Subject: Folding armchair for the garden range

Hello,

We sell plastic garden furniture through DIY stores and want to add a high-backed reclining armchair that folds for the winter. Many buyers are older and have small sheds. We expect to sell 100,000 a year.

It must carry a 100 kg person anywhere on the seat, including the front edge, on smooth terrace tiles as well as paving. It must not tip, even fully reclined. People push themselves up by the arms, so allow 500 N on the middle of one armrest. The front edge of the seat should be at least 400 mm above the floor. We want at least 400 mm between the armrests and a back that reaches at least 550 mm above the seat. The arms have to slide under our garden table, which leaves 660 mm clear.

The sitter should be able to change the back's angle without standing up, with at least four positions over at least 30 degrees. One person must be able to fold the chair without tools, to no more than 250 mm thick. It must not fold by itself when someone lifts or shoves it, and must stay folded while carried. Please keep it under 6.5 kg.

It stands in sun and rain from spring to autumn and then in an unheated shed. It must not rust or need painting.

Our cost ex works must stay below €15. We are plastics moulders and do no metalwork. Our moulds can have slides that pull outwards at the sides, but there is no room for slides that work inwards between the two sides of a part.

Please send us a design that we can take to the toolmaker.

Kind regards,
Product management, garden furniture

The designer's answer:

## What a 100 kg sitter does to a folding chair

I take 1,000 N in three places.

- **Middle of the seat, smooth floor.** The legs want to slide apart.
- **Front edge.** The seat levers up at its rear supports.
- **Fully reclined.** I put 600 N on the back, 350 mm up from its hinge, and 400 N on the seat.

The table fixes the armrest height and the 400 mm seat fixes the supports below it. Sun, rain and the ban on metalwork point to plastic throughout.

## Which way to fold, and what holds the back

| Question | Option | At the brief's limits | Result |
|---|---|---|---|
| Base | Rigid base, moving back | Needs about 600 mm of depth to stand safely; 250 mm allowed | Out |
| | Crossed legs up to the armrests | Leg length √(600² + 620²) ≈ 860 mm | Out: longer, heavier |
| | Inverted V, hinged under the armrests | Legs about 650 mm below the hinge, 700 mm in all | Chosen |
| Recline | Toothed disc at the back hinge | 600 N × 0.29 m / 2 = 87 N·m a side; at 30 mm radius 2,900 N, or 58 MPa on a 5 × 10 mm tooth | Out |
| | Prop behind the back | Sitter can't reach it | Out |
| | Notched armrests on pins in the leg heads | 590 N an arm | Chosen |
| Open legs | Friction at the feet | Rear feet need a coefficient of 0.45 | Out on wet tiles |
| | Separate stays | More pieces and pins | Out |
| | Seat as the tie | No extra piece | Chosen |
| Material | Glass-filled nylon | At about €3/kg, even 4 kg costs €12 | Out |
| | Polypropylene (PP) | At about €1.5/kg, 5.8 kg costs €9 | Chosen |

The cost limit therefore settles the material. PP yields at about 29 MPa and creeps, so sections must be deep and ribbed.

## Two triangles

Each side has a lower triangle of front leg, rear leg and seat, and an upper one of back, armrest and leg head.

The leg pivot is 577 mm above the floor and the legs splay 25.5° each way. The feet stand about 302 mm in front of and behind the pivot. The armrest tops reach 641 mm, and the seat's front edge is at about 455 mm.

With the sitter 250 mm in front of the back hinge, the front feet carry 616 N and the front seat pins 824 N. The tie force is (616 × 302 − 824 × 104) / 162 ≈ 620 N, or 310 N a side.

A sitter near the front edge puts about 900 N on each front seat pin and lifts each rear one with 400 N. Each front foot then carries 463 N. Beside the seat pivot the leg bends with 463 N × 198 mm = 92 N·m. A closed box of about 48 × 41 mm with 3.9 mm walls has a section modulus of about 7.2 cm³, which gives 13 MPa.

## Reclining from the armrests

Each armrest is pinned to the back 208 mm up from the hinge. Two racks under it rest on a 10 mm pin through the leg head. At full recline the arm's line passes 148 mm from the back hinge, so each arm pulls 600 × 290 / 148 / 2 ≈ 590 N. The arm's pivot lies nearly in line with the inner rack, which may take the whole pull: 590 N / (3.3 × 10 mm) = 18 MPa of bearing.

Notches at 0, 22.5, 45, 76 and 104 mm set the back at about 17, 24, 31, 41 and 52° from vertical. The loaded flank is undercut by 5°, so load keeps it engaged. Short teeth clear the pin after 7.5 mm of lift and one long tooth after 13 mm. Ledges under the pin stop the arm at 16 mm, so it can't come off and drop the back.

## Keeping the legs open, then letting them close

The seat turns on pins in the front legs. Its two guide pins rest in steps on the rear legs. At full recline the rear feet carry 920 N, and each guide pin presses its step with (920 × 302 − 1,180 × 47) / 180 / 2 ≈ 620 N, nearly square to the leg. The step is therefore one piece with the leg. Its roof reaches about 2 mm past the resting pin's centre and holds it when the sitter moves forward.

A springy pawl stands 1.8 mm behind each guide pin, meant to keep a lifted chair open. To fold, the user pulls back both pawl tabs. The pins leave the steps and run down the tracks, the seat tips up and the legs close. A spring clip at the end of each track is there to hold the chair folded.

A groove facing inwards between the legs would need the slide we don't have. The tracks are therefore moulded apart and welded on. The step opens to the rear and its box to the front, so the two mould halves form it.

## Thirteen mouldings

| Piece (count) | Material | Process | What it asks of the shape |
|---|---|---|---|
| Front and rear frame (1 each) | PP | Injection moulding, long cores from the feet, outward side slides | Tapered hollow legs; crossbar an open channel |
| Seat (1) | PP | Injection moulding, top up, a slide each side | Ribs along the pull |
| Backrest (1) | PP | Injection moulding, front to rear, a slide each side | Cells and slots open to the rear |
| Armrests (left, right) | PP | Injection moulding, top up, a slide on the inboard side | Drafted skirts; racks as ribs along the pull |
| Tracks (left, right) | PP | Two-plate mould, ultrasonic weld | Slots for tongues on the leg; windows behind the springs |
| Ledges (4) | PP | Multi-cavity mould, ultrasonic weld | Flat strip in a rebate |
| Feet (4) | PP | Injection moulding along the leg | Hollow spigot, even wall |
| Pivot (6), seat (4) and rack pins (2) | Acetal | Multi-cavity moulds | Cored shank, barb on a spring tongue |

Acetal is stiffer and stronger than PP and slides on it dry. Whether these moulds pay at 100,000 chairs a year is for the costing to show. Snap pins replace screws, and colour and UV stabiliser go into the granulate. No parts are bought in.

## Building it from the legs up

1. Weld the tracks to the rear frame and the ledges into the armrests; press in the feet.
2. Pin the two frames together at their heads.
3. Lower the seat between the legs, its hoods over the flanges of the front legs. Press in four seat pins from inside.
4. Set the backrest's lugs in the seat's forks and pin them.
5. Lower each armrest over its leg head, push in the rack pin until it clicks, then pin the arm to the back.

## Check against the brief

| Target | Verdict |
|---|---|
| 100 kg anywhere on the seat | Missed as drawn: it must first be strengthened as below, then tested. Front legs 13 MPa, rear legs 14 MPa when reclined (460 N × 213 mm / 7.2 cm³); the backrest and the front legs' heads are estimated at up to 28 MPa, close to the 29 MPa yield; small corners and pin edges are estimated at or above yield and need larger radii and bearing faces |
| No tipping | Met: seat edge 298 mm forward, feet reach 331 mm; reclined load, with 60 % of it on the back, 254 mm behind the pivot, feet again 331 mm |
| 500 N on the middle of an armrest | Missed as drawn: it must first be strengthened as below, then tested. Span about 15 MPa; the eye is estimated at 25 MPa and its acetal pin at up to 48 MPa |
| Seat edge ≥ 400 mm | Met: about 455 mm |
| ≥ 400 mm between armrests | Met: 458 mm at the eyes |
| Back ≥ 550 mm above the seat | Met: about 660 mm |
| Under a 660 mm table | Met as drawn: 641 mm with the back upright, about 647 mm at most when reclined, arms down; the taller armrests must still pass |
| Four positions, 30° | Met: five, 35° |
| Adjusted while seated | Met: the longest tooth clears at 13 mm and the arms lift 16 mm, but the sitter must first take his weight off the back |
| Folded ≤ 250 mm | Estimated at 198 mm; to be measured |
| One person, no tools | Not shown yet: one person must hold back two thumb tabs while the pins leave their steps. The effort must be worked out, then tried with older users. A back reclined past the third notch must first be raised |
| Stays open when lifted or shoved, stays folded when carried | To be tested on first mouldings, once the holding forces of pawls and clips are worked out |
| < 6.5 kg | Met as drawn: about 5.8 kg; all the strengthening below must stay within the 0.7 kg left |
| Sun, rain, no rust or paint | Rust and paint: met, as all is plastic coloured throughout. Sun: UV-stabilised grades must still be chosen and weathered; toughness in a cold shed to be tested |
| < €15 | Not costed. PP, snap pins and no bought parts serve it, but PP takes about €9; moulding, welding, assembly, the moulds' share and the extra PP for strengthening must be priced against the €6 left |
| Mould slides | Met: all pull outwards |

I accept only the last of these weak spots:

- A heavy sitter who stays reclined in hot sun will make the backrest and the corners of the steps creep. The stiles, the steps and the front legs' heads must get thicker, by an amount worked out from PP's creep strength in hot sun. The legs, at 14 MPa, and the rack teeth, at 18 MPa, must be checked against it too, and thickened where they exceed it.
- The backrest's bottom rail has no reserve for a hard push on a small area. Its ribs must be deeper, sized for a sitter who drops back against them.
- A 400 N push on the very nose of an armrest comes near yield. People push themselves up there, so the armrests must be taller, as the rack pin and the folded back leave the inner skirts no room to thicken. The eye and its pin must be thicker; the sizes have to be worked out for hot sun and tested.
- Thick pads round the arm pins in the back lengthen cooling and may leave faint sink marks.

The model that follows doesn't have these reinforcements yet. Please don't order moulds from it: all of them hold up its release, because each prevents a fall.

design.py (build123d, millimetres) builds the pieces and their assembly, and ends with product, the parts list, where each made piece names the folder of its shop programs. Its other words: bodies: what moves as one, the first standing still; joins: how the copies of a body hold; joints: a tree, each at 0 in the pose drawn; after: joints that move first; holds_by: the pair that keeps a setting, or hand, or load; lifted: off the floor for this move; stops: copies that meet at the end of a range; loops: pins that close a linkage; followers: pushed along until they touch; order: each copy with the way it comes from, and how far; show: about six seconds of the product at work; seat: steadied by a rider; limbs: a latch, tab or flap that bends as part of its piece; carries: the load of its use; yearly: how many are made in a year; spec: the ratings, loads, sizes and flows of such a product; turn: leaves its place by turning. Part 1 of 2:

FILE: design.py
"""Folding, reclining garden armchair, moulded in polypropylene. The sitter faces +y."""
import functools
import math

from build123d import *


WALL, RIB = 3.5, 2.2
DRAFT, RIB_DRAFT = 1, 0.6
FAR = 800  # reaches past any piece

# Pins
PIN_D, PIN_PLAY = 14, 0.3
SEAT_PIN_D, RACK_PIN_D = 16, 10  # no pin clicks into another's bore
PIN_GRIP, SEAT_PIN_GRIP, SEAT_PIN_L = 45.6, 3.8, 57.7  # head to barb, and head to tip
RACK_PIN_ENDS, RACK_PIN_CORE = (-33, 34), 4.6  # from the middle of the leg
RACK_PIN_WEB, RACK_BARB_W = -8, 3  # the web between its two hollows lies beyond the root of its tongue
HEAD_RIM, HEAD_H, PIN_NOSE = 3.5, 2.5, 6
BARB, BARB_W, TONGUE, SLIT = 1.4, 6.5, 25, 1.2
PIVOT_TONGUE = 17  # the slits of a pivot pin end well short of the wall that bends it most
BORE, SEAT_BORE = PIN_D + PIN_PLAY, SEAT_PIN_D + PIN_PLAY

# Leg frames: origin on the leg pivot, z up the leg, y from the face that folds against the other frame
APEX, SPLAY, LEG_X = 577, 25.5, 270
LEG_FOOT = (-660, 52, 0.5, 47.5, 3.5)  # z, width, inner face, outer face, wall; the taper frees the long core
LEG_HEAD = (0, 46, 3, 41.5, 4)
LEG_R, LEG_INNER_R, CORE_R = 6, 2.5, 2
BAR_Z, BAR_H, BAR_R, BAR_FLANGE = -561, 52, 17, 4.2
NECK, CHEEK, EAR_R = -30, 4.4, 22
KNUCKLE_R, KNUCKLE_PITCH, SPACER, SPACER_HALF = 14, 20, 3, 18.4
TIE_PITCH, TIE_T = 27.4, 2.6  # two ribs, staggered from the knuckles, tie the lower spacer to the neck
PARTING = 24
PILOT_D, PILOT_END = 18, -17  # the long core passes through the neck and locks in the mould
FINGER_Z, FINGER_R = 42, 8.3  # the rack pin in the head of the rear leg
SHOULDER = 41  # the slope behind that pin: as the chair folds, its edge prises the arm out of the first two notches
SOCKET_Z, SOCKET_R, BRACKET_Z = -191, 12, (-225, -245)  # the seat's pivot and its ribbed bracket
FLANGE_R, FLANGE_T = 19.5, 4.4  # the seat hooks over this flange, so that the legs can't spread off its pins
SEAT_GAP = 1
FOOT_H, FOOT_FLARE = 12, 1.5
SPIGOT_TOP, SPIGOT_WALL, SPIGOT_TIGHT, MOUTH_FLARE, DRAIN_D = -602, 2.5, 0.045, 0.35, 5
CATCH_Z, CATCH_W, CATCH = -617, 8, 0.8  # a barb on the spigot clicks into a window in the leg, as the long core allows no groove

# Track on the inside of each rear leg, in y and z: a step at the top, a straight run, and a curl at the end
# The step carries the sitter, and is one with the leg. The rest is moulded apart and welded on, as no slide can move inward between the legs
TRACK_REST, TRACK_STEP, STEP_SLOPE = Vector(13, -180), 16, 15  # the guide pin of the open chair lies at the front of the step
STEP_RISE, STEP_FRONT, STEP_REAR = 0.7, -0.3, 15.3  # a level roof, raised to clear the pin's way out, reaches past the pin's centre
STEP_BOX, BOX_WALL, STEP_ROOT, STEP_PAD = 64, 3, 247.2, 245.2  # the cored box round the step: length, end walls, root in the leg, and a pad behind it
TRACK_END, CURL_SLOPE = Vector(8, -381), 15
TRACK_FLOOR, TRACK_ROOT, GROOVE_R, RAIL = 244.2, 248, SEAT_PIN_D / 2 + 0.4, 4.4
TRACK_KEY, TRACK_KEYS, WELD_TIGHT = (50, 3), (-240, -335), 0.24  # tongues on the leg locate the track, and melt into its slots
SEATED = Vector(0.25, 0.3)  # a guide pin at rest lies that far forward and down in its step
PAWL_L, PAWL_T, PAWL_SLOPE, PAWL_PLAY, PAWL_SWING = 33.5, 1.8, 55, 1.8, 10  # a strut keeps the pin of the empty chair in the step
TAB_FOOT, TAB_TOP, PAWL_STOP = (2, 7), -124, 5.3  # a thumb pulls its tab back, until its tip meets the roof
POST_T, POST_KEY_Z, RIM_END = 3.2, -161.5, 30  # the rear rim runs on as the pawl's post, welded to a third tongue; the rim's top ends under the pawl
CLIP_T, NIB_D, CLIP_NIB, CLIP_SWING = 3, 4, Vector(5, 9.1), 9  # the curl is a spring clip that keeps the chair folded
SPRING_X, CLIP_SLIT = 243.7, 3.2  # pawl and clip stand free of the leg

# Seat: origin on the back hinge
HINGE_Y, HINGE_Z = -180, 424
SEAT_HALF, SEAT_FRONT_HALF, SEAT_WIDENS, SEAT_REAR, SEAT_FRONT = 231.5, 243, (345, 385), -16, 478
SEAT_TOP, SEAT_BLEND, SEAT_DISH_R = [(-50, 5), (200, 13), (400, 34), (500, 31)], 800, 2200  # y and z along the middle
SEAT_CORNER_R, SEAT_EDGE_R = 25, 8
FORK_IN, FORK_EAR, FORK_END, FORK_R = 185.5, 4.6, 46, 30
INNER_RAIL, RAIL_RISES, LIP_Z, REAR_WALL_Z = 3, (320, 420), 11, -17
SEAT_RIBS, SEAT_RIB_Z = (120, 172, 224, 266, 304, 345, 368, 390, 425, 440, 458), -29
SEAT_SLOTS, SEAT_SLOT_X, SEAT_SLOT = (76, 244, 412), 105, (150, 11)
HOOK_RIB_Y, HOOK_RIB_HALF, HOOK_RIB_Z = 36, 173, -34
HOOK_X, HOOK_Z = 162, -79  # two hooked fingers
PAD_T, PAD_W = 4.5, 26  # the side walls are thicker round the seat pins
HOOD_R, HOOD_X, HOOD_EDGE = 24.3, 242.3, 6  # the hoods over the flanges of the front legs

# Backrest: origin on its hinge, z up the stiles, y to the front
LEAN, BACK_REAR = 17, -42
BACK_SIDE, BACK_TOP, BACK_CORNER_R, BACK_EDGE_R = [(231, 43), (227, 400), (233, 682)], 707, 20, 7
STILE_FRONT, STILE_BLEND = [(-14, 30), (1, 100), (10, 290), (-16, 400), (-16, 600), (-11, 720)], 400  # y and z
STILE_X, STILE_RIBS, RAIL_Z, HEAD_Z, RAIL_RIB_X = 176, (187, 228, 310), 124, 595, 19
STILE_WALL, RAIL_RIB, HEAD_RIB = 4.5, 4.5, 3.5  # thickness of the stile's outer wall, and of the ribs that carry the slats
PIVOT_PAD_X, PIVOT_PAD_L, PIVOT_PAD_SLOPE = 221, 18, 15  # a pad inside that wall round the arm's pin; it runs out short of the cross ribs
PANEL, PANEL_BLEND, PANEL_DISH_R = [(-28, 20), (-14, 235), (-34, 440), (-29, 720)], 1200, 1400  # y and z along the middle
SLATS, SLAT_PITCH, SLOT_W, BAND_Z, BAND_H = 13, 25.5, 7, 314, 16
DEEP_SLATS, SLAT_RIB, DEEP_RIB, BOW = 5, 3, 11, 10
LUG_X, LUG_R, LUG_HEEL, LUG_RIB_H = (191, 226), 21, (-23, -21.5), 10
ARM_PIVOT, PIVOT_WEB_X, PIVOT_R, PIVOT_TEETH = (-33, 208), 203, 15, (210, 216)
PIVOT_EAR_R, PIVOT_EAR_L = 120, 80  # the outer wall's ear behind the pin runs out in a long arc

# Right armrest: origin on its pivot, x from the middle of the leg
ARM_TILT, ARM_X, ARM_Y, ARM_TOP = 2, (-38, 40), (-15.5, 455), 14.5
ARM_SKIRT, ARM_REAR_SKIRT, ARM_OUTER_WALL = -22, -3, 4.4
SKIRT_LINE = [(-5, ARM_REAR_SKIRT), (0, -13.5), (55, -16), (130, -16), (210, ARM_SKIRT)]  # inner skirt and webs run in under the eye, and just clear the track of the folded chair
SKIRT_BLEND, OUTER_WEB_Y = 150, 15  # the outer web ends in a cross rib, short of the pivot pin's way in
ARM_NOSE, ARM_CORNER_R, ARM_EDGE_R, EYE_R, EYE_X = (75, 18), (12, 20), 8, 11.5, (-41, -35)
EYE_RIM, BARB_WAY = 14, (10, 4.3)  # skirt and web run round the eye; diameter and y of the way for the barb, on the side that carries least
RACK_X, RACK_T, RACK_L, ARM_RIBS, ARM_RIB_H = 24.2, 3.3, 134, (OUTER_WEB_Y, 70, 130, 400), 16  # a rack inside each skirt, and cross ribs
NOTCHES, OVERRUN = (0, 22.5, 45, 76, 104), (8.6, 1.3)  # the back reclines 35 degrees; the ends of the rack beyond its notches
LIP, LONG_TOOTH = 2.5, 8  # depth of the teeth under the pin's centre; the long tooth holds the folded back
HOOK, RAMP = -5, 120  # where the hook in front of it and the ramp behind it touch the pin, in degrees
LEDGE_W, LEDGE_T, REBATE = 11.5, 3.5, 1  # a strip welded under each rack covers it, and stops the lifted arm
FOLD_SLIDE, RACK_TRAVEL = NOTCHES[2], NOTCHES[-1]

STEP = Vector(TRACK_STEP, 0).rotate(Axis.Z, STEP_SLOPE)
TRACK_TOP, TRACK_BEND = TRACK_REST + STEP, TRACK_END + Vector(1, math.tan(math.radians(CURL_SLOPE))) * STEP.X
PAWL = Pos(TRACK_REST) * Rot(Z=PAWL_SLOPE) * Pos(SEAT_PIN_D / 2 + PAWL_PLAY, -PAWL_T / 6)  # at its tip, x toward its root
PAWL_ROOT, PAWL_PIVOT = ((PAWL * Pos(share * PAWL_L, 0)).position for share in (1, 2 / 3))
TRACK_LINE, TRACK_RIM = [TRACK_REST + SEATED, TRACK_TOP, TRACK_BEND + Vector(0, 0.3), TRACK_END], SEAT_HALF + SEAT_GAP
STEP_MIDDLE = TRACK_LINE[0] + Vector(0, STEP_RISE / 2)
FRONT = Location((0, 0, APEX), (SPLAY, 0, 0))
REAR = Location((0, 0, APEX), (-SPLAY, 0, 180))
SEAT = Pos(0, HINGE_Y, HINGE_Z)
BACK = SEAT * Rot(X=LEAN)
AT_LEGS, AT_HINGE = FRONT.position, SEAT.position
AT_SEAT = (FRONT * Pos(0, PARTING, SOCKET_Z)).position
AT_GUIDE = (REAR * Pos(0, TRACK_REST.X, TRACK_REST.Y)).position
AT_FINGER = (REAR * Pos(0, PARTING, FINGER_Z)).position
AT_ARM = (BACK * Pos(0, *ARM_PIVOT)).position
ARM = Location(AT_ARM, (ARM_TILT, 0, 0))
NOTCH = (ARM.inverse() * Pos(AT_FINGER)).position
LIFT_CENTRE = Vector(0, NOTCH.Z - (NOTCH.Y + RACK_TRAVEL) * math.tan(math.radians(HOOK)))  # the rack pin leaves its notch along the hook
LIFT_ANGLE = math.degrees((NOTCH.Z - RACK_PIN_D / 2 - ARM_SKIRT - LEDGE_T) / NOTCH.Y)
RACK_Y, LEDGE_X = NOTCH.Y + RACK_TRAVEL / 2, (ARM_X[0] + WALL - REBATE + LEDGE_W / 2, ARM_X[1] - ARM_OUTER_WALL + REBATE - LEDGE_W / 2)
SEAT_PIVOT = AT_SEAT - AT_HINGE
SIDES = (-1, 1)


def across(y):
    """A sketch plane at y, with x and z as its axes; it faces -y."""
    return Plane.XZ.offset(-y)


def cross_pin(d, y, z, x0=-FAR, x1=FAR, grooves=None):
    """A round bar along x; grooves is the angle of two ridges, which leave a way for a pin's barb."""
    with BuildPart() as pin:
        with BuildSketch(Plane.YZ.offset(x0)), Locations((y, z)):
            Circle(d / 2)
            if grooves is not None:
                RectangleRounded(BARB_W + 1, d + 2 * BARB, 0.5, rotation=grooves)
        extrude(amount=x1 - x0)
    return pin.part


def both_sides(part):
    return [part, part.mirror(Plane.YZ)]


def rim(part, way):
    """The edges round the faces that look that way."""
    edges = [edge for face in part.faces() if face.normal_at().dot(Vector(way)) > 0.7 for edge in face.edges()]
    return ShapeList(edge for edge in edges if edges.count(edge) == 1)


def leg_at(z):
    """Width, inner face, outer face and wall of a leg at z."""
    t = (z - LEG_HEAD[0]) / (LEG_FOOT[0] - LEG_HEAD[0])
    return [head + t * (foot - head) for head, foot in zip(LEG_HEAD[1:], LEG_FOOT[1:])]


def level(height):
    """The level plane at that height over the floor, as a leg frame sees it; its origin is in the middle of the leg."""
    y, splay = (LEG_FOOT[2] + LEG_FOOT[3]) / 2, math.radians(SPLAY)
    z = (height - APEX - y * math.sin(splay)) / math.cos(splay)
    return Plane((0, y, z), x_dir=(1, 0, 0), z_dir=(0, math.sin(splay), math.cos(splay)))


def leg_core(*stations, inset=0):
    """The hollow of a leg, from the foot up through the stations; its mouth has more taper, for the foot's spigot."""
    with BuildPart() as core:
        for z in (LEG_FOOT[0], *stations):
            width, y0, y1, wall = leg_at(z)
            wall += inset - (MOUTH_FLARE if z < SPIGOT_TOP - 10 else 0)
            with BuildSketch(Plane.XY.offset(z)), Locations((0, (y0 + y1) / 2)):
                RectangleRounded(width - 2 * wall, y1 - y0 - 2 * wall, max(CORE_R - inset, 1))
        loft(ruled=True)
    return core.part


def long_core():
    """The steel in a leg, with the pilot at its tip."""
    with BuildPart() as core:
        add(leg_core(SPIGOT_TOP, NECK - WALL))
        with BuildSketch(Plane.XY.offset(NECK - 2 * WALL)), Locations((0, sum(leg_at(NECK)[1:3]) / 2)):
            Circle(PILOT_D / 2)
        extrude(amount=PILOT_END - NECK + 2 * WALL, taper=3)
    return core.part


def frame_outline(top):
    with BuildSketch() as outline:
        low, (foot, *_), (head, *_) = LEG_FOOT[0], leg_at(LEG_FOOT[0]), leg_at(top)
        with Locations((-LEG_X, 0), (LEG_X, 0)):
            Polygon((-foot / 2, low), (foot / 2, low), (head / 2, top), (-head / 2, top), align=None)
        with Locations((0, BAR_Z)):
            Rectangle(2 * LEG_X, BAR_H)
        fillet(outline.vertices().filter_by(lambda v: abs(v.Y - BAR_Z) < BAR_H), BAR_R)
    return outline.sketch


def frame_blank(top):
    """Two legs and the crossbar, drafted both ways from the parting."""
    with BuildPart() as blank:
        with BuildSketch(across(PARTING)):
            add(frame_outline(top))
        extrude(amount=55, taper=DRAFT, both=True)
    return blank.part


def frame_rooms():
    """The channel of the crossbar and the forks of the two heads."""
    with BuildPart() as rooms:
        width, _, y1, _ = leg_at(BAR_Z)
        with BuildSketch(across(y1 - WALL)):
            add(frame_outline(0))
            offset(amount=-BAR_FLANGE)
        extrude(amount=y1, taper=-RIB_DRAFT)
        with BuildSketch(across(y1)), Locations((0, BAR_Z)):
            Rectangle(2 * LEG_X - width + 0.4, BAR_H + 4)
        extrude(amount=y1 + 5, taper=-RIB_DRAFT, mode=Mode.INTERSECT)
        width, _, y1, _ = leg_at(0)
        with BuildSketch(across(y1 - CHEEK)), Locations((-LEG_X, NECK), (LEG_X, NECK)):
            Rectangle(width - 2 * CHEEK, 100, align=(Align.CENTER, Align.MIN))
        extrude(amount=70, taper=-RIB_DRAFT)
    return rooms.part


def frame_body(top):
    """What both frames share: rounded hollow legs, cut level at the foot, and the crossbar."""
    with BuildPart() as body:
        add(frame_blank(top))
        with BuildSketch(Plane.YZ):
            low, (_, a0, a1, _), (_, b0, b1, _) = -FAR, leg_at(-FAR), leg_at(2 * top)
            Polygon((a0, low), (a1, low), (b1, 2 * top), (b0, 2 * top), align=None)
        extrude(amount=FAR, both=True, mode=Mode.INTERSECT)
        for end, radius in ((-1, LEG_R), (0, LEG_INNER_R)):
            face = body.faces().sort_by(Axis.Y)[end]
            fillet(face.edges().filter_by(lambda e: LEG_FOOT[0] + 5 < e.center().Z < top - 5), radius)
        split(bisect_by=across(leg_at(BAR_Z)[2]))
        split(bisect_by=level(FOOT_H))
        with Locations((-LEG_X, 0, 0), (LEG_X, 0, 0)):
            add(long_core(), mode=Mode.SUBTRACT)
        with BuildSketch(across(0)), Locations((-LEG_X, CATCH_Z), (LEG_X, CATCH_Z)):
            Rectangle(CATCH_W + 2, 6.5, align=(Align.CENTER, Align.MIN))
        extrude(amount=-6, taper=DRAFT, mode=Mode.SUBTRACT)
    return body.part


def socket_halves():
    """The steel in the right seat socket: its bore is open to the rear in the flange, and to the front in the boss, which takes the seat's pull."""
    x1, x2, halves = TRACK_RIM + FLANGE_T, LEG_X - leg_at(SOCKET_Z)[0] / 2 - 0.3, []
    for way, start, end in ((-1, TRACK_RIM - 1, x1), (1, x1, x2)):
        with BuildPart() as half:
            with BuildSketch(across(PARTING)), Locations(((start + end) / 2, SOCKET_Z)):
                Rectangle(end - start, SEAT_BORE)
            extrude(amount=-way * (FLANGE_R + 1), taper=-DRAFT)
            add(cross_pin(SEAT_BORE, PARTING, SOCKET_Z, start, end))
        halves.append(half.part)
    return halves


def make_front_frame():
    """Each head has two knuckles for the leg pivot, and two spacer ribs that fit between the ears of the rear leg."""
    x0, x1 = TRACK_RIM, LEG_X - leg_at(SOCKET_Z)[0] / 2
    with BuildPart() as socket:  # a flange on a boss that is filleted into the leg
        with BuildSketch(across(PARTING)), Locations((x0, SOCKET_Z)):
            Rectangle(FLANGE_T, 3 * FLANGE_R, align=(Align.MIN, Align.CENTER))
        extrude(amount=FLANGE_R + 1, taper=DRAFT, both=True)
        add(cross_pin(2 * FLANGE_R, PARTING, SOCKET_Z), mode=Mode.INTERSECT)
        with BuildSketch(Plane.XY.offset(SOCKET_Z)) as boss, Locations((0, PARTING)):
            Polygon((x0 + 2, 0), (x1 + 2, 0), (x1 + 2, SOCKET_R + 2.5), (x1, SOCKET_R + 2.5), (x1 - 0.1, SOCKET_R), (x0 + 2, SOCKET_R), align=None)
            fillet(boss.vertices().sort_by_distance((x1, PARTING + SOCKET_R))[0], 1.5)
        revolve(axis=Axis((0, PARTING, SOCKET_Z), (1, 0, 0)))
        with BuildSketch(across(PARTING)), Locations((x0 + 2, SOCKET_Z - SOCKET_R - 0.2)):  # a shelf under its open side
            Rectangle(x1 - x0, SOCKET_R / 2, align=Align.MIN)
        extrude(amount=-SOCKET_R - 2, taper=DRAFT)
        with BuildSketch(across(PARTING)), Locations(*[(x0 + 4, z) for z in BRACKET_Z]):
            Rectangle(11, 3, align=(Align.MIN, Align.CENTER))
        extrude(amount=SOCKET_R - 1, taper=DRAFT, both=True)
        with BuildSketch(across(PARTING)), Locations((x0 + 4, BRACKET_Z[-1])):
            Rectangle(11, SOCKET_Z - BRACKET_Z[-1] - SOCKET_R + 1, align=Align.MIN)
        extrude(amount=1.5, taper=DRAFT, both=True)
        add(socket_halves(), mode=Mode.SUBTRACT)
    with BuildPart() as knuckles:
        web = leg_at(0)[2] - CHEEK + 1
        with BuildSketch(across(web)), Locations((LEG_X, 0)):
            with GridLocations(KNUCKLE_PITCH, 0, 2, 1):
                Rectangle(CHEEK, 2 * KNUCKLE_R)
            with GridLocations(0, 2 * KNUCKLE_R - SPACER, 1, 2):
                Rectangle(2 * SPACER_HALF + 3, SPACER)
        extrude(amount=web + KNUCKLE_R, taper=RIB_DRAFT)
        with BuildSketch(Plane.YZ):
            Circle(KNUCKLE_R - 0.5)
            Rectangle(web, 2 * KNUCKLE_R, align=(Align.MIN, Align.CENTER))
        extrude(amount=FAR, mode=Mode.INTERSECT)
        with BuildSketch(across(web)), Locations((LEG_X, NECK - 1)), GridLocations(TIE_PITCH, 0, 2, 1):
            Rectangle(TIE_T, 2.5 - NECK - KNUCKLE_R, align=(Align.CENTER, Align.MIN))
        extrude(amount=web - LEG_HEAD[2], taper=RIB_DRAFT)
        ears = [cross_pin(2 * EAR_R + 2, 0, 0, LEG_X + side * SPACER_HALF, side * FAR) for side in SIDES]
        add([*ears, cross_pin(BORE, 0, 0, grooves=-SPLAY)], mode=Mode.SUBTRACT)
    with BuildPart() as frame:
        add(frame_body(KNUCKLE_R + 1))
        add([frame_rooms(), cross_pin(2 * EAR_R + 2, 0, 0)], mode=Mode.SUBTRACT)
        add(both_sides(knuckles.part) + both_sides(socket.part))
    return frame.part


def along_track(way, *stations):
    """All that lies within a radius of the guide pin's way; the stations give x and that radius."""
    with BuildPart() as band:
        for x, radius in stations:
            with BuildSketch(Plane.YZ.offset(x)):
                for start, end in zip(way, way[1:]):
                    SlotArc(Edge.make_line(start, end), 2 * radius)
        loft(ruled=True)
    return band.part


def track_groove():
    return along_track(TRACK_LINE, (TRACK_RIM - 1, GROOVE_R + 0.15), (TRACK_FLOOR, GROOVE_R))


def step_room():
    """The hollow of the step and a notch for the pawl's tip, both open to the rear."""
    with BuildPart() as room:
        with BuildSketch(Plane.YZ.offset(STEP_PAD)):
            with Locations(STEP_MIDDLE):
                SlotCenterToCenter(STEP_RISE, 2 * GROOVE_R, rotation=90)
                Rectangle(GROOVE_R, 2 * GROOVE_R + STEP_RISE, align=(Align.MIN, Align.CENTER))
            with Locations(PAWL * Pos(-0.4, PAWL_STOP)):
                Rectangle(PAWL_STOP, PAWL_STOP, align=(Align.MIN, Align.MAX))
        extrude(amount=TRACK_RIM - 1 - STEP_PAD)
    return room.part

def track_step():
    """Sill, front wall and roof round the guide pin, in a box that is cored from the front."""
    with BuildPart() as pockets:
        with BuildSketch(across(STEP_REAR - WALL)), Locations((TRACK_RIM + RAIL, STEP_MIDDLE.Y)):
            Rectangle(STEP_REAR, STEP_BOX - 2 * BOX_WALL, align=(Align.MIN, Align.CENTER))
        extrude(amount=STEP_REAR, taper=-DRAFT)
        add(cross_pin(2 * (GROOVE_R + RAIL), STEP_REAR - WALL, STEP_MIDDLE.Y), mode=Mode.SUBTRACT)
    with BuildPart() as box:
        with BuildSketch(across(STEP_REAR)), Locations((TRACK_RIM, STEP_MIDDLE.Y)):
            Rectangle(STEP_ROOT - TRACK_RIM, STEP_BOX, align=(Align.MIN, Align.CENTER))
        extrude(amount=STEP_REAR - STEP_FRONT, taper=DRAFT)
        with BuildSketch(Plane.XY.offset(STEP_MIDDLE.Y)):  # a pad, filleted into the box, turns the draft of the leg's face to the rear
            Polygon((SPRING_X, STEP_REAR), (TRACK_ROOT, STEP_REAR), (TRACK_ROOT, PARTING + 1), (STEP_PAD + 0.3, PARTING + 1), (STEP_PAD, STEP_REAR + 3), align=None)
        extrude(amount=STEP_BOX / 2 + 1, both=True)
        add([pockets.part, step_room()], mode=Mode.SUBTRACT)
    return box.part


def track_keys(tight=0):
    """Two tongues along the leg and one under the pawl's post, which are welded into slots in the floor of the track."""
    with BuildPart() as keys:
        with BuildSketch(Plane.YZ.offset(TRACK_FLOOR)), Locations(*[(PARTING, z) for z in TRACK_KEYS]):
            SlotOverall(TRACK_KEY[0], TRACK_KEY[1] + tight, rotation=90)
        extrude(amount=TRACK_ROOT - TRACK_FLOOR)
        with BuildSketch(across(STEP_REAR)), Locations((TRACK_FLOOR, POST_KEY_Z)):
            Rectangle(TRACK_ROOT - TRACK_FLOOR, TRACK_KEY[1] + tight, align=(Align.MIN, Align.CENTER))
        extrude(amount=STEP_REAR - PAWL_ROOT.X + 0.5, taper=RIB_DRAFT)
    return keys.part


def spring_gaps(way):
    """What frees the pawl and the clip, and leaves room for the step: gaps in the rim (-1), or windows in the floor (1)."""
    reach, under, top = GROOVE_R + RAIL + 0.5, Vector(0, -2.6 * PAWL_T), TAB_TOP + 2
    front, low = STEP_REAR + 0.2, STEP_MIDDLE.Y - STEP_BOX / 2 - 0.2
    with BuildPart() as gaps:
        with BuildSketch(Plane.YZ.offset(SPRING_X)):
            Polygon((-5, low), (front, low), (front, TRACK_REST.Y), (RIM_END, TRACK_TOP.Y), (RIM_END, PAWL_PIVOT.Y + under.Y),
                    PAWL_ROOT + under, (PAWL_ROOT.X, top), (-5, top), align=None)
            with Locations(TRACK_END + Vector(GROOVE_R, reach + CLIP_SLIT)):
                Rectangle(2 * reach, 3 * reach if way > 0 else CLIP_SLIT, align=Align.MAX)
        extrude(amount=way * 20, taper=-RIB_DRAFT)
    return gaps.part


@functools.cache
def make_left_track():
    """A raised rim round the groove, the pawl behind the step, and the clip at its end; its back fits round the corners of the leg."""
    with BuildPart() as pawl:
        with BuildSketch(Plane.YZ.offset(SPRING_X)):
            with Locations(PAWL):
                Rectangle(PAWL_L + 3, PAWL_T, align=(Align.MIN, Align.CENTER))
            front, rear = ((PAWL * Pos(along, 0)).position for along in TAB_FOOT)
            Polygon(front, rear, (rear.X, TAB_TOP), (front.X, TAB_TOP), align=None)
        extrude(amount=TRACK_RIM - SPRING_X, taper=RIB_DRAFT)
    with BuildPart() as track:
        for stretch, radius in ((TRACK_LINE[:3], GROOVE_R + RAIL), (TRACK_LINE[2:], GROOVE_R + CLIP_T - 0.1)):
            add(along_track(stretch, (TRACK_RIM, radius), (SPRING_X, radius + 0.15), (TRACK_ROOT, radius + 0.1)))
        for x, width in ((TRACK_ROOT, 4 * POST_T), (TRACK_RIM, POST_T)):  # a strap, and on it the post of the pawl
            with BuildSketch(Plane.YZ.offset(SPRING_X)), Locations(PAWL_ROOT + Vector(POST_T + 0.1, POST_T)):
                Rectangle(width, PAWL_ROOT.Y + POST_T - TRACK_TOP.Y, align=Align.MAX)
            extrude(amount=x - SPRING_X, taper=RIB_DRAFT)
        add([track_groove(), spring_gaps(-1), spring_gaps(1), track_keys(), track_step(), frame_body(EAR_R)], mode=Mode.SUBTRACT)
        add([pawl.part, cross_pin(NIB_D, TRACK_END.X + CLIP_NIB.X, TRACK_END.Y + CLIP_NIB.Y, TRACK_RIM, SPRING_X)])
    return track.part


def make_right_track():
    return make_left_track().mirror(Plane.YZ)


def make_rear_frame():
    """Each head has two ears for the leg pivot, and carries the rack pin; each leg has the step of its track."""
    top, crown = FINGER_Z + FINGER_R + 5, Pos(PARTING, FINGER_Z)
    with BuildPart() as ears:
        add(frame_blank(top))
        add(cross_pin(2 * EAR_R, 0, 0), mode=Mode.INTERSECT)
    with BuildPart() as frame:
        add(frame_body(top))
        with BuildSketch(Plane.YZ):
            slopes = [(crown * Rot(Z=angle) * Pos(along, FINGER_R - 0.01)).position for angle, along in ((55, 0), (-SHOULDER, 0), (-SHOULDER, 30))]
            Polygon((0, EAR_R - 2), slopes[0], crown.position, *slopes[1:], (60, 60), (0, 60), align=None)
            with Locations(crown):
                Circle(FINGER_R, mode=Mode.SUBTRACT)
        extrude(amount=FAR, both=True, mode=Mode.SUBTRACT)
        add(ears.part)
        add([frame_rooms(), cross_pin(BORE, 0, 0), cross_pin(RACK_PIN_D + PIN_PLAY, PARTING, FINGER_Z)], mode=Mode.SUBTRACT)
        add(both_sides(track_keys()) + both_sides(track_step()))
    return frame.part


def barb_root():
    """The plane of the ledge of the foot's barb, with its origin on the wall of the leg's hollow."""
    _, y0, _, wall = leg_at(CATCH_Z)
    return Plane((0, y0 + wall - 0.1, CATCH_Z + 0.35))


def under_barb():
    """A window in the foot, through which the core forms the ledge of the barb."""
    with BuildPart() as window:
        with BuildSketch(barb_root()), Locations((0, -CATCH)):
            Rectangle(CATCH_W, 6, align=(Align.CENTER, Align.MIN))
        extrude(amount=-25, taper=-DRAFT)
    return window.part


def foot_drain():
    with BuildPart() as drain:
        with BuildSketch(Plane.XY.offset(SPIGOT_TOP)), Locations((0, barb_root().origin.Y + SPIGOT_WALL + DRAIN_D)):
            Circle(DRAIN_D / 2)
        extrude(amount=-2 * SPIGOT_WALL, taper=-DRAFT)
    return drain.part


def make_foot():
    """A flared cap with a hollow, barbed spigot; the end of the leg stands on its shoulder."""
    width, y0, y1, _ = leg_at(level(FOOT_H).origin.Z)
    length, end = (y1 - y0) / math.cos(math.radians(SPLAY)), level(FOOT_H).origin.Z
    with BuildPart() as foot:
        add(leg_core(SPIGOT_TOP, inset=-SPIGOT_TIGHT))
        split(bisect_by=level(FOOT_H - 1))
        for inset, top, mode in ((0, FOOT_H, Mode.ADD), (3, FOOT_H - 3, Mode.SUBTRACT)):
            for height, flare in ((0, FOOT_FLARE), (top, 0)):
                with BuildSketch(level(height)):
                    RectangleRounded(width + 2 * (flare - inset), length + 4 * flare - 2 * inset, 4.5 - inset)
            loft(ruled=True, mode=mode)
        with BuildSketch(Plane(barb_root().origin, x_dir=(0, 1, 0), z_dir=(1, 0, 0))):
            Polygon((1, 0), (1, 5), (0.2, 5), (-CATCH, 1), (-CATCH, 0), align=None)
        extrude(amount=CATCH_W / 2, both=True)
        add([leg_core(SPIGOT_TOP - SPIGOT_WALL, inset=SPIGOT_WALL), under_barb(), foot_drain()], mode=Mode.SUBTRACT)
    with BuildPart() as centred, Locations((0, 0, -end)):
        add(foot.part)
    return centred.part


def beyond(line, blend, way, depth):
    """In y and z: what lies on one side (way) of a blended line that is sunk by depth."""
    with BuildSketch(Plane.YZ) as side:
        points = [Vector(point) - Vector(way) * depth for point in line]
        with BuildLine():
            FilletPolyline(*points, radius=blend)
            Polyline(points[-1], points[-1] + Vector(way) * 100, points[0] + Vector(way) * 100, points[0])
        make_face()
    return side.sketch


def dish(profile, axis):
    """The profile swept to both sides about a distant axis."""
    with BuildPart() as solid:
        add(profile.rotate(axis, -10))
        revolve(axis=axis, revolution_arc=20)
    return solid.part


def over_seat(depth=0):
    return dish(beyond(SEAT_TOP, SEAT_BLEND, (0, 1), depth), Axis((0, 0, SEAT_DISH_R), (0, 1, 0)))


def seat_body(inset):
    """The seat without its forks, from the lowest edge up; with an inset, the room inside."""
    with BuildPart() as body:
        with BuildSketch(Plane.XY.offset(-FORK_R - inset)) as plan:
            half = [(SEAT_HALF, SEAT_REAR), (SEAT_HALF, SEAT_WIDENS[0]), (SEAT_FRONT_HALF, SEAT_WIDENS[1]), (SEAT_FRONT_HALF, SEAT_FRONT)]
            Polygon(*half, *[(-x, y) for x, y in half[::-1]], align=None)
            fillet(plan.vertices().filter_by(lambda v: v.Y > 0), SEAT_CORNER_R)
            if inset:
                offset(amount=-inset, kind=Kind.INTERSECTION)
        extrude(amount=90, taper=RIB_DRAFT)
        add(over_seat(inset), mode=Mode.SUBTRACT)
        fillet(rim(body.part, (0, 0, 1)), SEAT_EDGE_R - inset)
    return body.part


def under_seat():
    """All that lies under the lower edge of the seat's walls."""
    with BuildPart() as under:
        with BuildSketch(Plane.YZ):
            Polygon((-FAR, 0), (-FAR, -FAR), (FAR, -FAR), (FAR, LIP_Z), (RAIL_RISES[1], LIP_Z), (RAIL_RISES[0], -FORK_R), (0, -FORK_R), (0, 0), align=None)
            Circle(FORK_R, mode=Mode.SUBTRACT)
        extrude(amount=FAR, both=True)
        with BuildSketch(Plane.XY.offset(REAR_WALL_Z)):
            Rectangle(2 * FORK_IN - 0.3, 2 * HOOK_RIB_Y + 20)
        extrude(amount=-50, taper=-RIB_DRAFT)
    return under.part


def seat_slots():
    with BuildPart() as slots:
        with BuildSketch(Plane.XY), Locations(*[(side * SEAT_SLOT_X, y) for side in SIDES for y in SEAT_SLOTS]):
            SlotOverall(*SEAT_SLOT)
        extrude(amount=60, taper=DRAFT)
    return slots.part


def seat_bores():
    with BuildPart() as bores:
        add([cross_pin(d, at.Y - HINGE_Y, at.Z - HINGE_Z, FORK_IN - 2) for d, at in ((BORE, AT_HINGE), (SEAT_BORE, AT_GUIDE), (SEAT_BORE, AT_SEAT))])
    return bores.part


def under_hood():
    """The room under the right hood: a slot for the flange, and a way for the socket."""
    y, z = SEAT_PIVOT.Y, SEAT_PIVOT.Z
    with BuildPart() as room:
        with BuildSketch(Plane.XY.offset(-FORK_R - 1)), Locations((SEAT_HALF + 0.2, y)):
            Rectangle(FLANGE_T + 1.9, 3 * HOOD_R, align=(Align.MIN, Align.CENTER))
        extrude(amount=2 * HOOD_R, taper=RIB_DRAFT)
        for x, radius, mode in ((0, HOOD_R - WALL, Mode.INTERSECT), (SEAT_HALF + 2, SOCKET_R + 1.8, Mode.ADD)):
            with BuildSketch(Plane.YZ.offset(x)):
                with Locations((y, z)):
                    Circle(radius)
                with Locations((y, z + HOOD_EDGE)):
                    Rectangle(2 * HOOD_R + 2, 2 * HOOD_R, align=(Align.CENTER, Align.MAX))
            extrude(amount=HOOD_X + 1 - x, mode=mode)
    return room.part


def make_seat():
    """A dished, slotted shell with two rails a side, which end in the forks for the backrest."""
    fork, rail = (FORK_IN + FORK_EAR, SEAT_HALF - FORK_EAR), FORK_IN + FORK_EAR / 2
    with BuildPart() as room:
        add(seat_body(WALL))
        with BuildSketch(Plane.XY.offset(-FORK_R)):  # the forks, the inner rails and the pads stay
            with Locations(*[(side * (rail + 50), FORK_END + WALL) for side in SIDES]):
                Rectangle(100, 100, align=(Align.CENTER, Align.MAX))
            with Locations(*[(side * rail, 0) for side in SIDES]):
                Rectangle(INNER_RAIL, 2 * FAR)
            with Locations(*[(side * SEAT_HALF, at.Y - HINGE_Y) for side in SIDES for at in (AT_GUIDE, AT_SEAT)]):
                Rectangle(2 * PAD_T, PAD_W)
        extrude(amount=90, taper=-RIB_DRAFT, mode=Mode.SUBTRACT)
        with BuildSketch(Plane.XY.offset(SEAT_RIB_Z)):
            with Locations(*[(0, y) for y in SEAT_RIBS]):
                Rectangle(FAR, RIB)
            Rectangle(RIB, 2 * FAR)
        extrude(amount=90, taper=-RIB_DRAFT, mode=Mode.SUBTRACT)
    with BuildPart() as hooks:
        with BuildSketch(Plane.XY.offset(HOOK_Z)), Locations((0, HOOK_RIB_Y)):
            Rectangle(FAR, RIB)
        extrude(amount=120, taper=-RIB_DRAFT)
        with BuildSketch(across(HOOK_RIB_Y)):
            Polygon((0, HOOK_RIB_Z), (HOOK_RIB_HALF, HOOK_RIB_Z), (HOOK_RIB_HALF + 0.5, REAR_WALL_Z), (rail, REAR_WALL_Z), (rail, 40), (0, 40), align=None)
            with Locations((HOOK_X, HOOK_Z)):
                Polygon((-3, 0), (2, 0), (6, 6), (2.5, 7), (4, 50), (-5, 50), align=None)
            mirror(about=Plane.YZ)
        extrude(amount=5, both=True, mode=Mode.INTERSECT)
        add(over_seat(WALL / 2), mode=Mode.SUBTRACT)
    with BuildPart() as ears:
        with BuildSketch(Plane.XY.offset(-FORK_R)), Locations(*[(side * x, 0) for side in SIDES for x in (rail, SEAT_HALF - FORK_EAR / 2)]):
            Rectangle(FORK_EAR, 3 * FORK_R)
        extrude(amount=2 * FORK_R + 1, taper=RIB_DRAFT)
        add(cross_pin(2 * FORK_R, 0, 0), mode=Mode.INTERSECT)
    with BuildPart() as hood:
        with BuildSketch(Plane.XY.offset(-FORK_R - 1)), Locations((HOOD_X, SEAT_PIVOT.Y)):
            Rectangle(HOOD_X - SEAT_HALF + 2.5, 2 * HOOD_R + 1, align=(Align.MAX, Align.CENTER))
        extrude(amount=2 * HOOD_R, taper=RIB_DRAFT)
        with BuildSketch(Plane.YZ), Locations((SEAT_PIVOT.Y, SEAT_PIVOT.Z)):
            Circle(HOOD_R)
            with Locations((0, HOOD_EDGE + 2)):
                Rectangle(3 * HOOD_R, 2 * HOOD_R, align=(Align.CENTER, Align.MAX))
        extrude(amount=FAR, mode=Mode.INTERSECT)
        add(under_hood(), mode=Mode.SUBTRACT)
    with BuildPart() as seat:
        add(seat_body(0))
        with BuildSketch(Plane.XY.offset(-FORK_R)), Locations(*[(side * sum(fork) / 2, FORK_END) for side in SIDES]):
            Rectangle(fork[1] - fork[0], 150, align=(Align.CENTER, Align.MAX))
        extrude(amount=90, taper=-RIB_DRAFT, mode=Mode.SUBTRACT)
        add([ears.part, *both_sides(hood.part)])
        add([room.part, under_seat(), seat_slots()], mode=Mode.SUBTRACT)
        add(hooks.part)
        add(both_sides(seat_bores()), mode=Mode.SUBTRACT)
    return seat.part


def before_panel(depth=0):
    return dish(beyond(PANEL, PANEL_BLEND, (1, 0), depth), Axis((0, PANEL_DISH_R, 0), (0, 0, 1)))


def before_stile(depth=0):
    with BuildPart() as solid:
        extrude(beyond(STILE_FRONT, STILE_BLEND, (1, 0), depth), FAR, both=True)
    return solid.part


def back_outline(inset=0):
    with BuildSketch() as outline:
        left = [(-x, z) for x, z in BACK_SIDE]
        with BuildLine():
            ThreePointArc(*BACK_SIDE)
            ThreePointArc(BACK_SIDE[-1], (0, BACK_TOP), left[-1])
            ThreePointArc(*left)
            Line(left[0], BACK_SIDE[0])
        make_face()
        fillet(outline.vertices().filter_by(lambda v: v.Y > HEAD_Z), BACK_CORNER_R)
        if inset:
            offset(amount=-inset, kind=Kind.INTERSECTION)
    return outline.sketch


def back_ribs(heights, thick):
    """The ribs of the bottom rail, and cross ribs at those heights."""
    with BuildSketch() as ribs:
        with Locations(*[(0, z) for z in heights]):
            Rectangle(FAR, thick)
        with Locations((0, RAIL_Z)):
            Rectangle(FAR, RAIL_RIB)
        with Locations((-RAIL_RIB_X, RAIL_Z), (RAIL_RIB_X, RAIL_Z)):
            Rectangle(RIB, RAIL_Z - BACK_SIDE[0][1] - 1, align=(Align.CENTER, Align.MAX))
    return ribs.sketch


def stile_walls():
    """The outer walls of the two stiles, each with its pad."""
    z, half, run = ARM_PIVOT[1], PIVOT_PAD_L / 2, PIVOT_PAD_L / 2 + 10 / math.tan(math.radians(PIVOT_PAD_SLOPE))
    with BuildSketch() as walls:
        with Locations((STILE_X, 0)):
            Rectangle(100, FAR, align=Align.MIN)
        add(Pos(X=-STILE_WALL) * back_outline(), mode=Mode.SUBTRACT)
        Polygon((PIVOT_PAD_X, z + half), (PIVOT_PAD_X, z - half), (PIVOT_PAD_X + 10, z - run), (PIVOT_PAD_X + 10, z + run), align=None)
        add(back_outline(), mode=Mode.INTERSECT)
        mirror(about=Plane.YZ)
    return walls.sketch


def back_cells(stiles):
    """The cells between the ribs, open to the rear: those of the two stiles, or those between them."""
    with BuildPart() as cells:
        with BuildSketch(across(BACK_REAR)):
            add(back_outline(WALL))
            Rectangle(2 * STILE_X + (3 if stiles else -3), 2 * FAR, mode=Mode.SUBTRACT if stiles else Mode.INTERSECT)
            add([back_ribs(STILE_RIBS, RIB + 0.3) if stiles else back_ribs([HEAD_Z], HEAD_RIB), stile_walls()], mode=Mode.SUBTRACT)
            with Locations(*[(side * (LUG_X[0] + WALL / 2), BACK_SIDE[0][1]) for side in SIDES]):
                Rectangle(RIB, 2 * (WALL + LUG_RIB_H), mode=Mode.SUBTRACT)
            with Locations(*[(side * PIVOT_WEB_X, sum(STILE_RIBS[:2]) / 2) for side in SIDES]):
                Rectangle(WALL, STILE_RIBS[1] - STILE_RIBS[0], mode=Mode.SUBTRACT)
        extrude(amount=-60, taper=RIB_DRAFT)
        add(before_stile(WALL) if stiles else before_panel(WALL), mode=Mode.SUBTRACT)
    return cells.part


def behind_lugs():
    with BuildPart() as behind:
        with BuildSketch(Plane.YZ):
            Polygon((-FAR, -FAR), (LUG_HEEL[0], -FAR), LUG_HEEL, (BACK_REAR, BACK_SIDE[0][1]), (BACK_REAR, FAR), (-FAR, FAR), align=None)
        extrude(amount=FAR, both=True)
    return behind.part


def lug_body(inset):
    """The right hinge lug; with an inset, the room inside."""
    top = BACK_SIDE[0][1] + (0 if inset else 2)
    with BuildPart() as lug:
        with BuildSketch(across(BACK_REAR)), Locations((sum(LUG_X) / 2, top)):
            Rectangle(LUG_X[1] - LUG_X[0] + 1 - 2 * inset, top + LUG_R + 0.5 - inset, align=(Align.CENTER, Align.MAX))
        extrude(amount=-70, taper=RIB_DRAFT)
        with BuildSketch(Plane.YZ):
            Circle(LUG_R - inset)
            Polygon((-50, -30), (0, -30), (0, 0), (0.6 * (LUG_R - inset), 0.8 * (LUG_R - inset)), (-18 - inset, top), (-50, top), align=None)
        extrude(amount=FAR, mode=Mode.INTERSECT)
    return lug.part


def back_slots():
    with BuildPart() as slots:
        for z0, z1 in ((RAIL_Z + 3, BAND_Z - BAND_H / 2), (BAND_Z + BAND_H / 2, HEAD_Z - 3)):
            with BuildSketch(across(BACK_REAR)), Locations((0, (z0 + z1) / 2)), GridLocations(SLAT_PITCH, 0, SLATS + 1, 1):
                RectangleRounded(SLOT_W + 0.5, z1 - z0, 2)
        extrude(amount=-45, taper=RIB_DRAFT)
    return slots.part

def make_back():
    """Two channel stiles, with a head panel, ribbed slats and a bottom rail between them, on two hinge lugs."""
    with BuildPart() as recess:
        with BuildSketch(across(BACK_REAR)):
            Rectangle(2 * STILE_X - 5, 2 * FAR)
        extrude(amount=-60, taper=-DRAFT)
        add(before_panel(), mode=Mode.INTERSECT)
    ribs = []
    for count, depth, thick in ((SLATS, SLAT_RIB, 2.8), (DEEP_SLATS, DEEP_RIB, 3.6)):
        with BuildPart() as rib:
            with BuildSketch(across(0)), Locations((0, (RAIL_Z + HEAD_Z) / 2)), GridLocations(SLAT_PITCH, 0, count, 1):
                Rectangle(thick, HEAD_Z - RAIL_Z)
            extrude(amount=60, taper=RIB_DRAFT)
            add(before_panel(WALL + depth), mode=Mode.INTERSECT)
            add(before_panel(WALL / 2), mode=Mode.SUBTRACT)
        ribs.append(rib.part)
    with BuildSketch() as edge:
        add(back_outline())
        add(back_outline(WALL), mode=Mode.SUBTRACT)
    with BuildPart() as bow:  # the rims and the ribs of the head panel and of the bottom rail follow the dish
        with BuildSketch(across(BACK_REAR)):
            add([edge.sketch, back_ribs([HEAD_Z], HEAD_RIB)])
            Rectangle(2 * STILE_X - 3, 2 * FAR, mode=Mode.INTERSECT)
        extrude(amount=BOW + 1, taper=DRAFT)
        with BuildSketch():
            with BuildLine():
                arc = ThreePointArc((2 - STILE_X, BACK_REAR), (0, BACK_REAR - BOW), (STILE_X - 2, BACK_REAR))
                Line(arc @ 1, arc @ 0)
            make_face()
        extrude(amount=FAR, mode=Mode.INTERSECT)
    with BuildPart() as lug:
        add(lug_body(0))
        add(lug_body(WALL), mode=Mode.SUBTRACT)
        with BuildSketch(across(LUG_R - 2)), Locations((sum(LUG_X) / 2, 0)):
            Rectangle(LUG_X[1] - LUG_X[0] - 3, 3)
        extrude(amount=LUG_R - 2 - LUG_HEEL[0], taper=RIB_DRAFT)
        add([behind_lugs(), cross_pin(BORE, 0, 0, grooves=-LEAN)], mode=Mode.SUBTRACT)
    with BuildPart() as ear:
        with BuildSketch(across(BACK_REAR)):
            add(stile_walls())
            with Locations((PIVOT_WEB_X, ARM_PIVOT[1])):
                Rectangle(100, PIVOT_EAR_L, mode=Mode.INTERSECT)
        extrude(amount=10, taper=DRAFT)
        add(cross_pin(2 * PIVOT_EAR_R, ARM_PIVOT[0] - PIVOT_R + PIVOT_EAR_R, ARM_PIVOT[1]), mode=Mode.INTERSECT)
    with BuildPart() as pivot:
        with BuildSketch(across(BACK_REAR)), Locations((PIVOT_WEB_X, ARM_PIVOT[1])):
            Rectangle(WALL, 2 * PIVOT_R)
        extrude(amount=10, taper=DRAFT)
        add(cross_pin(2 * PIVOT_R, *ARM_PIVOT), mode=Mode.INTERSECT)
        with BuildSketch(across(BACK_REAR + 3)), Locations(*[(x, z) for x in PIVOT_TEETH for z in (STILE_RIBS[0] + 3, STILE_RIBS[1] - 3)]):
            Rectangle(1.5, 6)
        extrude(amount=-44, taper=-RIB_DRAFT)
    with BuildPart() as back:
        with BuildSketch(across(BACK_REAR)):
            add(back_outline())
        extrude(amount=-60, taper=DRAFT)
        add(before_stile(), mode=Mode.SUBTRACT)
        fillet(rim(back.part, (0, 1, 0)).filter_by(lambda e: e.center().Z > BACK_SIDE[0][1] + 2), BACK_EDGE_R)
        add([recess.part, back_cells(True), back_cells(False), back_slots()], mode=Mode.SUBTRACT)
        add([*ribs, bow.part, *both_sides(lug.part), *both_sides(ear.part), *both_sides(pivot.part)])
        add(both_sides(cross_pin(BORE, *ARM_PIVOT, PIVOT_WEB_X - 5)), mode=Mode.SUBTRACT)
    return back.part


def arm_body(inset):
    """The shell of the right armrest; with an inset, the room inside."""
    top, end = ARM_TOP - inset, ARM_Y[1] + 5
    with BuildPart() as body:
        with BuildSketch(Plane.XY.offset(ARM_SKIRT - inset)) as plan:
            with Locations((ARM_X[0] + inset, ARM_Y[0] + inset)):
                Rectangle(ARM_X[1] - ARM_X[0] - inset * (1 + ARM_OUTER_WALL / WALL), ARM_Y[1] - ARM_Y[0] - 2 * inset, align=Align.MIN)
            for corners, radius in zip(plan.vertices().group_by(Axis.Y), ARM_CORNER_R):
                fillet(corners, radius - inset)
        extrude(amount=50, taper=DRAFT)
        with BuildSketch(Plane.YZ):
            with BuildLine():
                crest, nose = (end - ARM_NOSE[0], top), (end, top - ARM_NOSE[1])
                Polyline(nose, (end, -50), (-50, -50), (-50, top), crest)
                TangentArc(crest, nose, tangent=(1, 0))
            make_face()
        extrude(amount=FAR, both=True, mode=Mode.INTERSECT)
        fillet(rim(body.part, (0, 0, 1)), ARM_EDGE_R - inset)
    return body.part


def under_arm():
    """All that lies under the lower edge of the skirts: the rear one is shallow, and the inner one and the webs deepen from there."""
    with BuildPart() as under:
        with BuildSketch(Plane.XY.offset(ARM_SKIRT)):
            Rectangle(2 * FAR, 2 * FAR)
        extrude(amount=-50)
        with BuildSketch(Plane.YZ.offset(ARM_X[1] - ARM_CORNER_R[0])) as edge:
            Polygon((-FAR, ARM_REAR_SKIRT), (-FAR, ARM_SKIRT), *SKIRT_LINE[::-1], align=None)
            fillet(edge.vertices().group_by(Axis.Y)[1], SKIRT_BLEND)
        extrude(amount=-FAR)
        add(cross_pin(2 * EYE_RIM, 0, 0, -FAR, -RACK_X), mode=Mode.SUBTRACT)
    return under.part


def flank(along, angle, depth):
    """The point, so deep under the pin's centre, of the flank that touches the pin of a notch at that angle."""
    angle = math.radians(angle)
    return Vector(NOTCH.Y + along + (RACK_PIN_D / 2 + depth * math.sin(angle)) / math.cos(angle), NOTCH.Z - depth)


def rack_passage():
    """The way of the rack pin through a rack, with a round seat between each hook and the ramp behind it."""
    apex = Vector(RACK_PIN_D / 2 / math.cos(math.radians(RAMP - HOOK) / 2), 0).rotate(Axis.Z, (RAMP + HOOK) / 2)
    points = [(NOTCH.Y - OVERRUN[0], ARM_SKIRT), flank(0, RAMP, -2.8)]
    for along, following in zip(NOTCHES, (*NOTCHES[1:], None)):
        depth = {FOLD_SLIDE: LONG_TOOTH, RACK_TRAVEL: NOTCH.Z - ARM_SKIRT}.get(along, LIP)
        points += [Vector(NOTCH.Y + along, NOTCH.Z) + apex, flank(along, HOOK, LIP)]
        if depth > LIP:
            points.append(points[-1] + Vector(math.tan(math.radians(RIB_DRAFT)), -1) * (depth - LIP))
        if following:
            points.append(flank(following, RAMP, depth))
    with BuildPart() as passage:
        with BuildSketch(Plane.YZ) as outline:
            Polygon(*points[::-1], align=None)
            fillet(outline.vertices().group_by(Axis.Y)[-1], RACK_PIN_D / 2)
        extrude(amount=FAR)
    return passage.part


def make_ledge():
    with BuildPart() as ledge:
        with BuildSketch():
            Rectangle(LEDGE_W, RACK_L)
        extrude(amount=LEDGE_T, taper=DRAFT)
    return ledge.part


def ledges(side):
    """The places of the two ledges in the left (-1) or the right (1) armrest."""
    return [Pos(side * x, RACK_Y, ARM_SKIRT) for x in LEDGE_X]


def arm_bores():
    """The eye, and the hole in the inner skirt through which the rack pin goes in."""
    eye = [cross_pin(d, y, 0, -FAR, 1 - RACK_X) for d, y in ((BORE, 0), BARB_WAY)]
    return [*eye, cross_pin(RACK_PIN_D + PIN_PLAY + BARB, NOTCH.Y, NOTCH.Z - BARB / 2, -FAR, RACK_PIN_ENDS[0])]


@functools.cache
def make_right_arm():
    """A skirted shell that straddles the head of the leg; the rack pin runs between racks and ledges inside both skirts."""
    with BuildPart() as rack:  # a toothed rib, tied to the skirt at both ends
        with BuildSketch(Plane.XY.offset(ARM_TOP)):
            for inset, mode in ((0, Mode.ADD), (RACK_T, Mode.SUBTRACT)):
                with Locations((RACK_X + inset, RACK_Y)):
                    Rectangle(30, RACK_L - 1 - 2 * inset, align=(Align.MIN, Align.CENTER), mode=mode)
        extrude(amount=ARM_SKIRT + LEDGE_T - ARM_TOP, taper=0.5)
        add(rack_passage(), mode=Mode.SUBTRACT)
    with BuildPart() as webs:  # both racks run on to the rear, the inner one into the eye
        end = RACK_Y - RACK_L / 2 + RACK_T
        for side, start in ((-1, -FAR), (1, OUTER_WEB_Y)):
            with BuildSketch(Plane.XY.offset(ARM_TOP)), Locations((side * (RACK_X + RACK_T / 2), end)):
                Rectangle(RACK_T, end - start, align=(Align.CENTER, Align.MAX))
        extrude(amount=-45, taper=0.5)
    with BuildPart() as room:
        add(arm_body(WALL))
        add([webs.part, *both_sides(rack.part)], mode=Mode.SUBTRACT)
        with BuildSketch(Plane.XY.offset(ARM_TOP - ARM_RIB_H)), Locations(*[(0, y) for y in ARM_RIBS]):
            Rectangle(100, RIB)
        extrude(amount=ARM_RIB_H, taper=-RIB_DRAFT, mode=Mode.SUBTRACT)
    with BuildPart() as arm:
        add(arm_body(0))
        add([room.part, under_arm()], mode=Mode.SUBTRACT)
        add(cross_pin(2 * EYE_R, 0, 0, *EYE_X))
        add(arm_bores() + [place * make_ledge() for place in ledges(1)], mode=Mode.SUBTRACT)
    return arm.part


def make_left_arm():
    return make_right_arm().mirror(Plane.YZ)


def pin_core(d, length):
    with BuildPart() as core:
        with BuildSketch(Plane.XY.offset(-length)):
            Circle(0.29 * d)
            Rectangle(d, 0.46 * d, mode=Mode.INTERSECT)
        extrude(amount=length - 0.5, taper=0.5)
    return core.part


def pin_barb(r, catch, width):
    """A ramp toward -z and a flat shoulder at the depth catch, on the -y side of a pin."""
    with BuildPart() as barb:
        with BuildSketch(Plane.XZ):
            Polygon((r - 1, -catch), (r - 1, -catch - 5), (r - 0.2, -catch - 5), (r + BARB, -catch - 1), (r + BARB, -catch), align=None)
        revolve()
        Box(width + 1, FAR, FAR, align=(Align.CENTER, Align.MAX, Align.CENTER), mode=Mode.INTERSECT)
    return barb.part


def snap_pin(d, catch, length, tongue=TONGUE):
    """A hollow pin along -z with one spring tongue, so that it stays a stiff tube; the barb stands at the depth catch."""
    r, at_tip = d / 2, length - catch <= PIN_NOSE
    with BuildPart() as slits:
        with BuildSketch(across(-d)):
            with Locations((0, -length + tongue / 2 - 1 if at_tip else -catch - tongue / 2 + 1)), GridLocations(BARB_W + SLIT, 0, 2, 1):
                Rectangle(SLIT + 0.4, tongue + 2)
            if not at_tip:
                with Locations((0, 1 - catch)):
                    Rectangle(BARB_W + SLIT, 2)
        extrude(amount=-d, taper=DRAFT)
    with BuildPart() as pin:
        with BuildSketch(Plane.XZ):
            with BuildLine():
                Polyline((0, HEAD_H), (0, -length), (r - 0.8, -length), (r, 0.8 - length), (r, 0), (r + HEAD_RIM, 0), (r + HEAD_RIM, 1))
                TangentArc((0, HEAD_H), (r + HEAD_RIM, 1), tangent=(1, 0))
            make_face()
        revolve()
        add(pin_barb(r, catch, BARB_W))
        add([slits.part, pin_core(d, length)], mode=Mode.SUBTRACT)
    return pin.part


def make_pivot_pin():
    return snap_pin(PIN_D, PIN_GRIP, PIN_GRIP + PIN_NOSE, PIVOT_TONGUE)


def rack_pin_core(way):
    """The hollow in the lower (-1) or the upper (1) end of a rack pin."""
    end = way * (RACK_PIN_ENDS[1] - RACK_PIN_ENDS[0]) / 2
    with BuildPart() as core:
        with BuildSketch(Plane.XY.offset(end)):
            Circle(RACK_PIN_CORE / 2)
        extrude(amount=RACK_PIN_WEB + 1.5 * way - end, taper=0.5)
    return core.part


def make_rack_pin():
    """A tube along z; the barb of its spring tongue catches behind the inner cheek of the leg's head, and the arm's outer skirt bars the other way."""
    r, half = RACK_PIN_D / 2, (RACK_PIN_ENDS[1] - RACK_PIN_ENDS[0]) / 2
    catch = leg_at(0)[0] / 2 - CHEEK + sum(RACK_PIN_ENDS) / 2 - 0.2
    with BuildPart() as pin:
        Cylinder(r, 2 * half)
        chamfer(pin.edges().filter_by(GeomType.CIRCLE), 0.8)
        add(pin_barb(r, -catch, RACK_BARB_W))
        with BuildSketch(across(-r - BARB)):  # the slit round the tongue
            for gap, mode in ((SLIT, Mode.ADD), (0, Mode.SUBTRACT)):
                with Locations((0, catch - 0.2 + gap)):
                    Rectangle(RACK_BARB_W + 2 * gap, TONGUE, align=(Align.CENTER, Align.MAX), mode=mode)
        extrude(amount=-r - BARB, taper=RIB_DRAFT, mode=Mode.SUBTRACT)
        add([rack_pin_core(way) for way in SIDES], mode=Mode.SUBTRACT)
    return pin.part
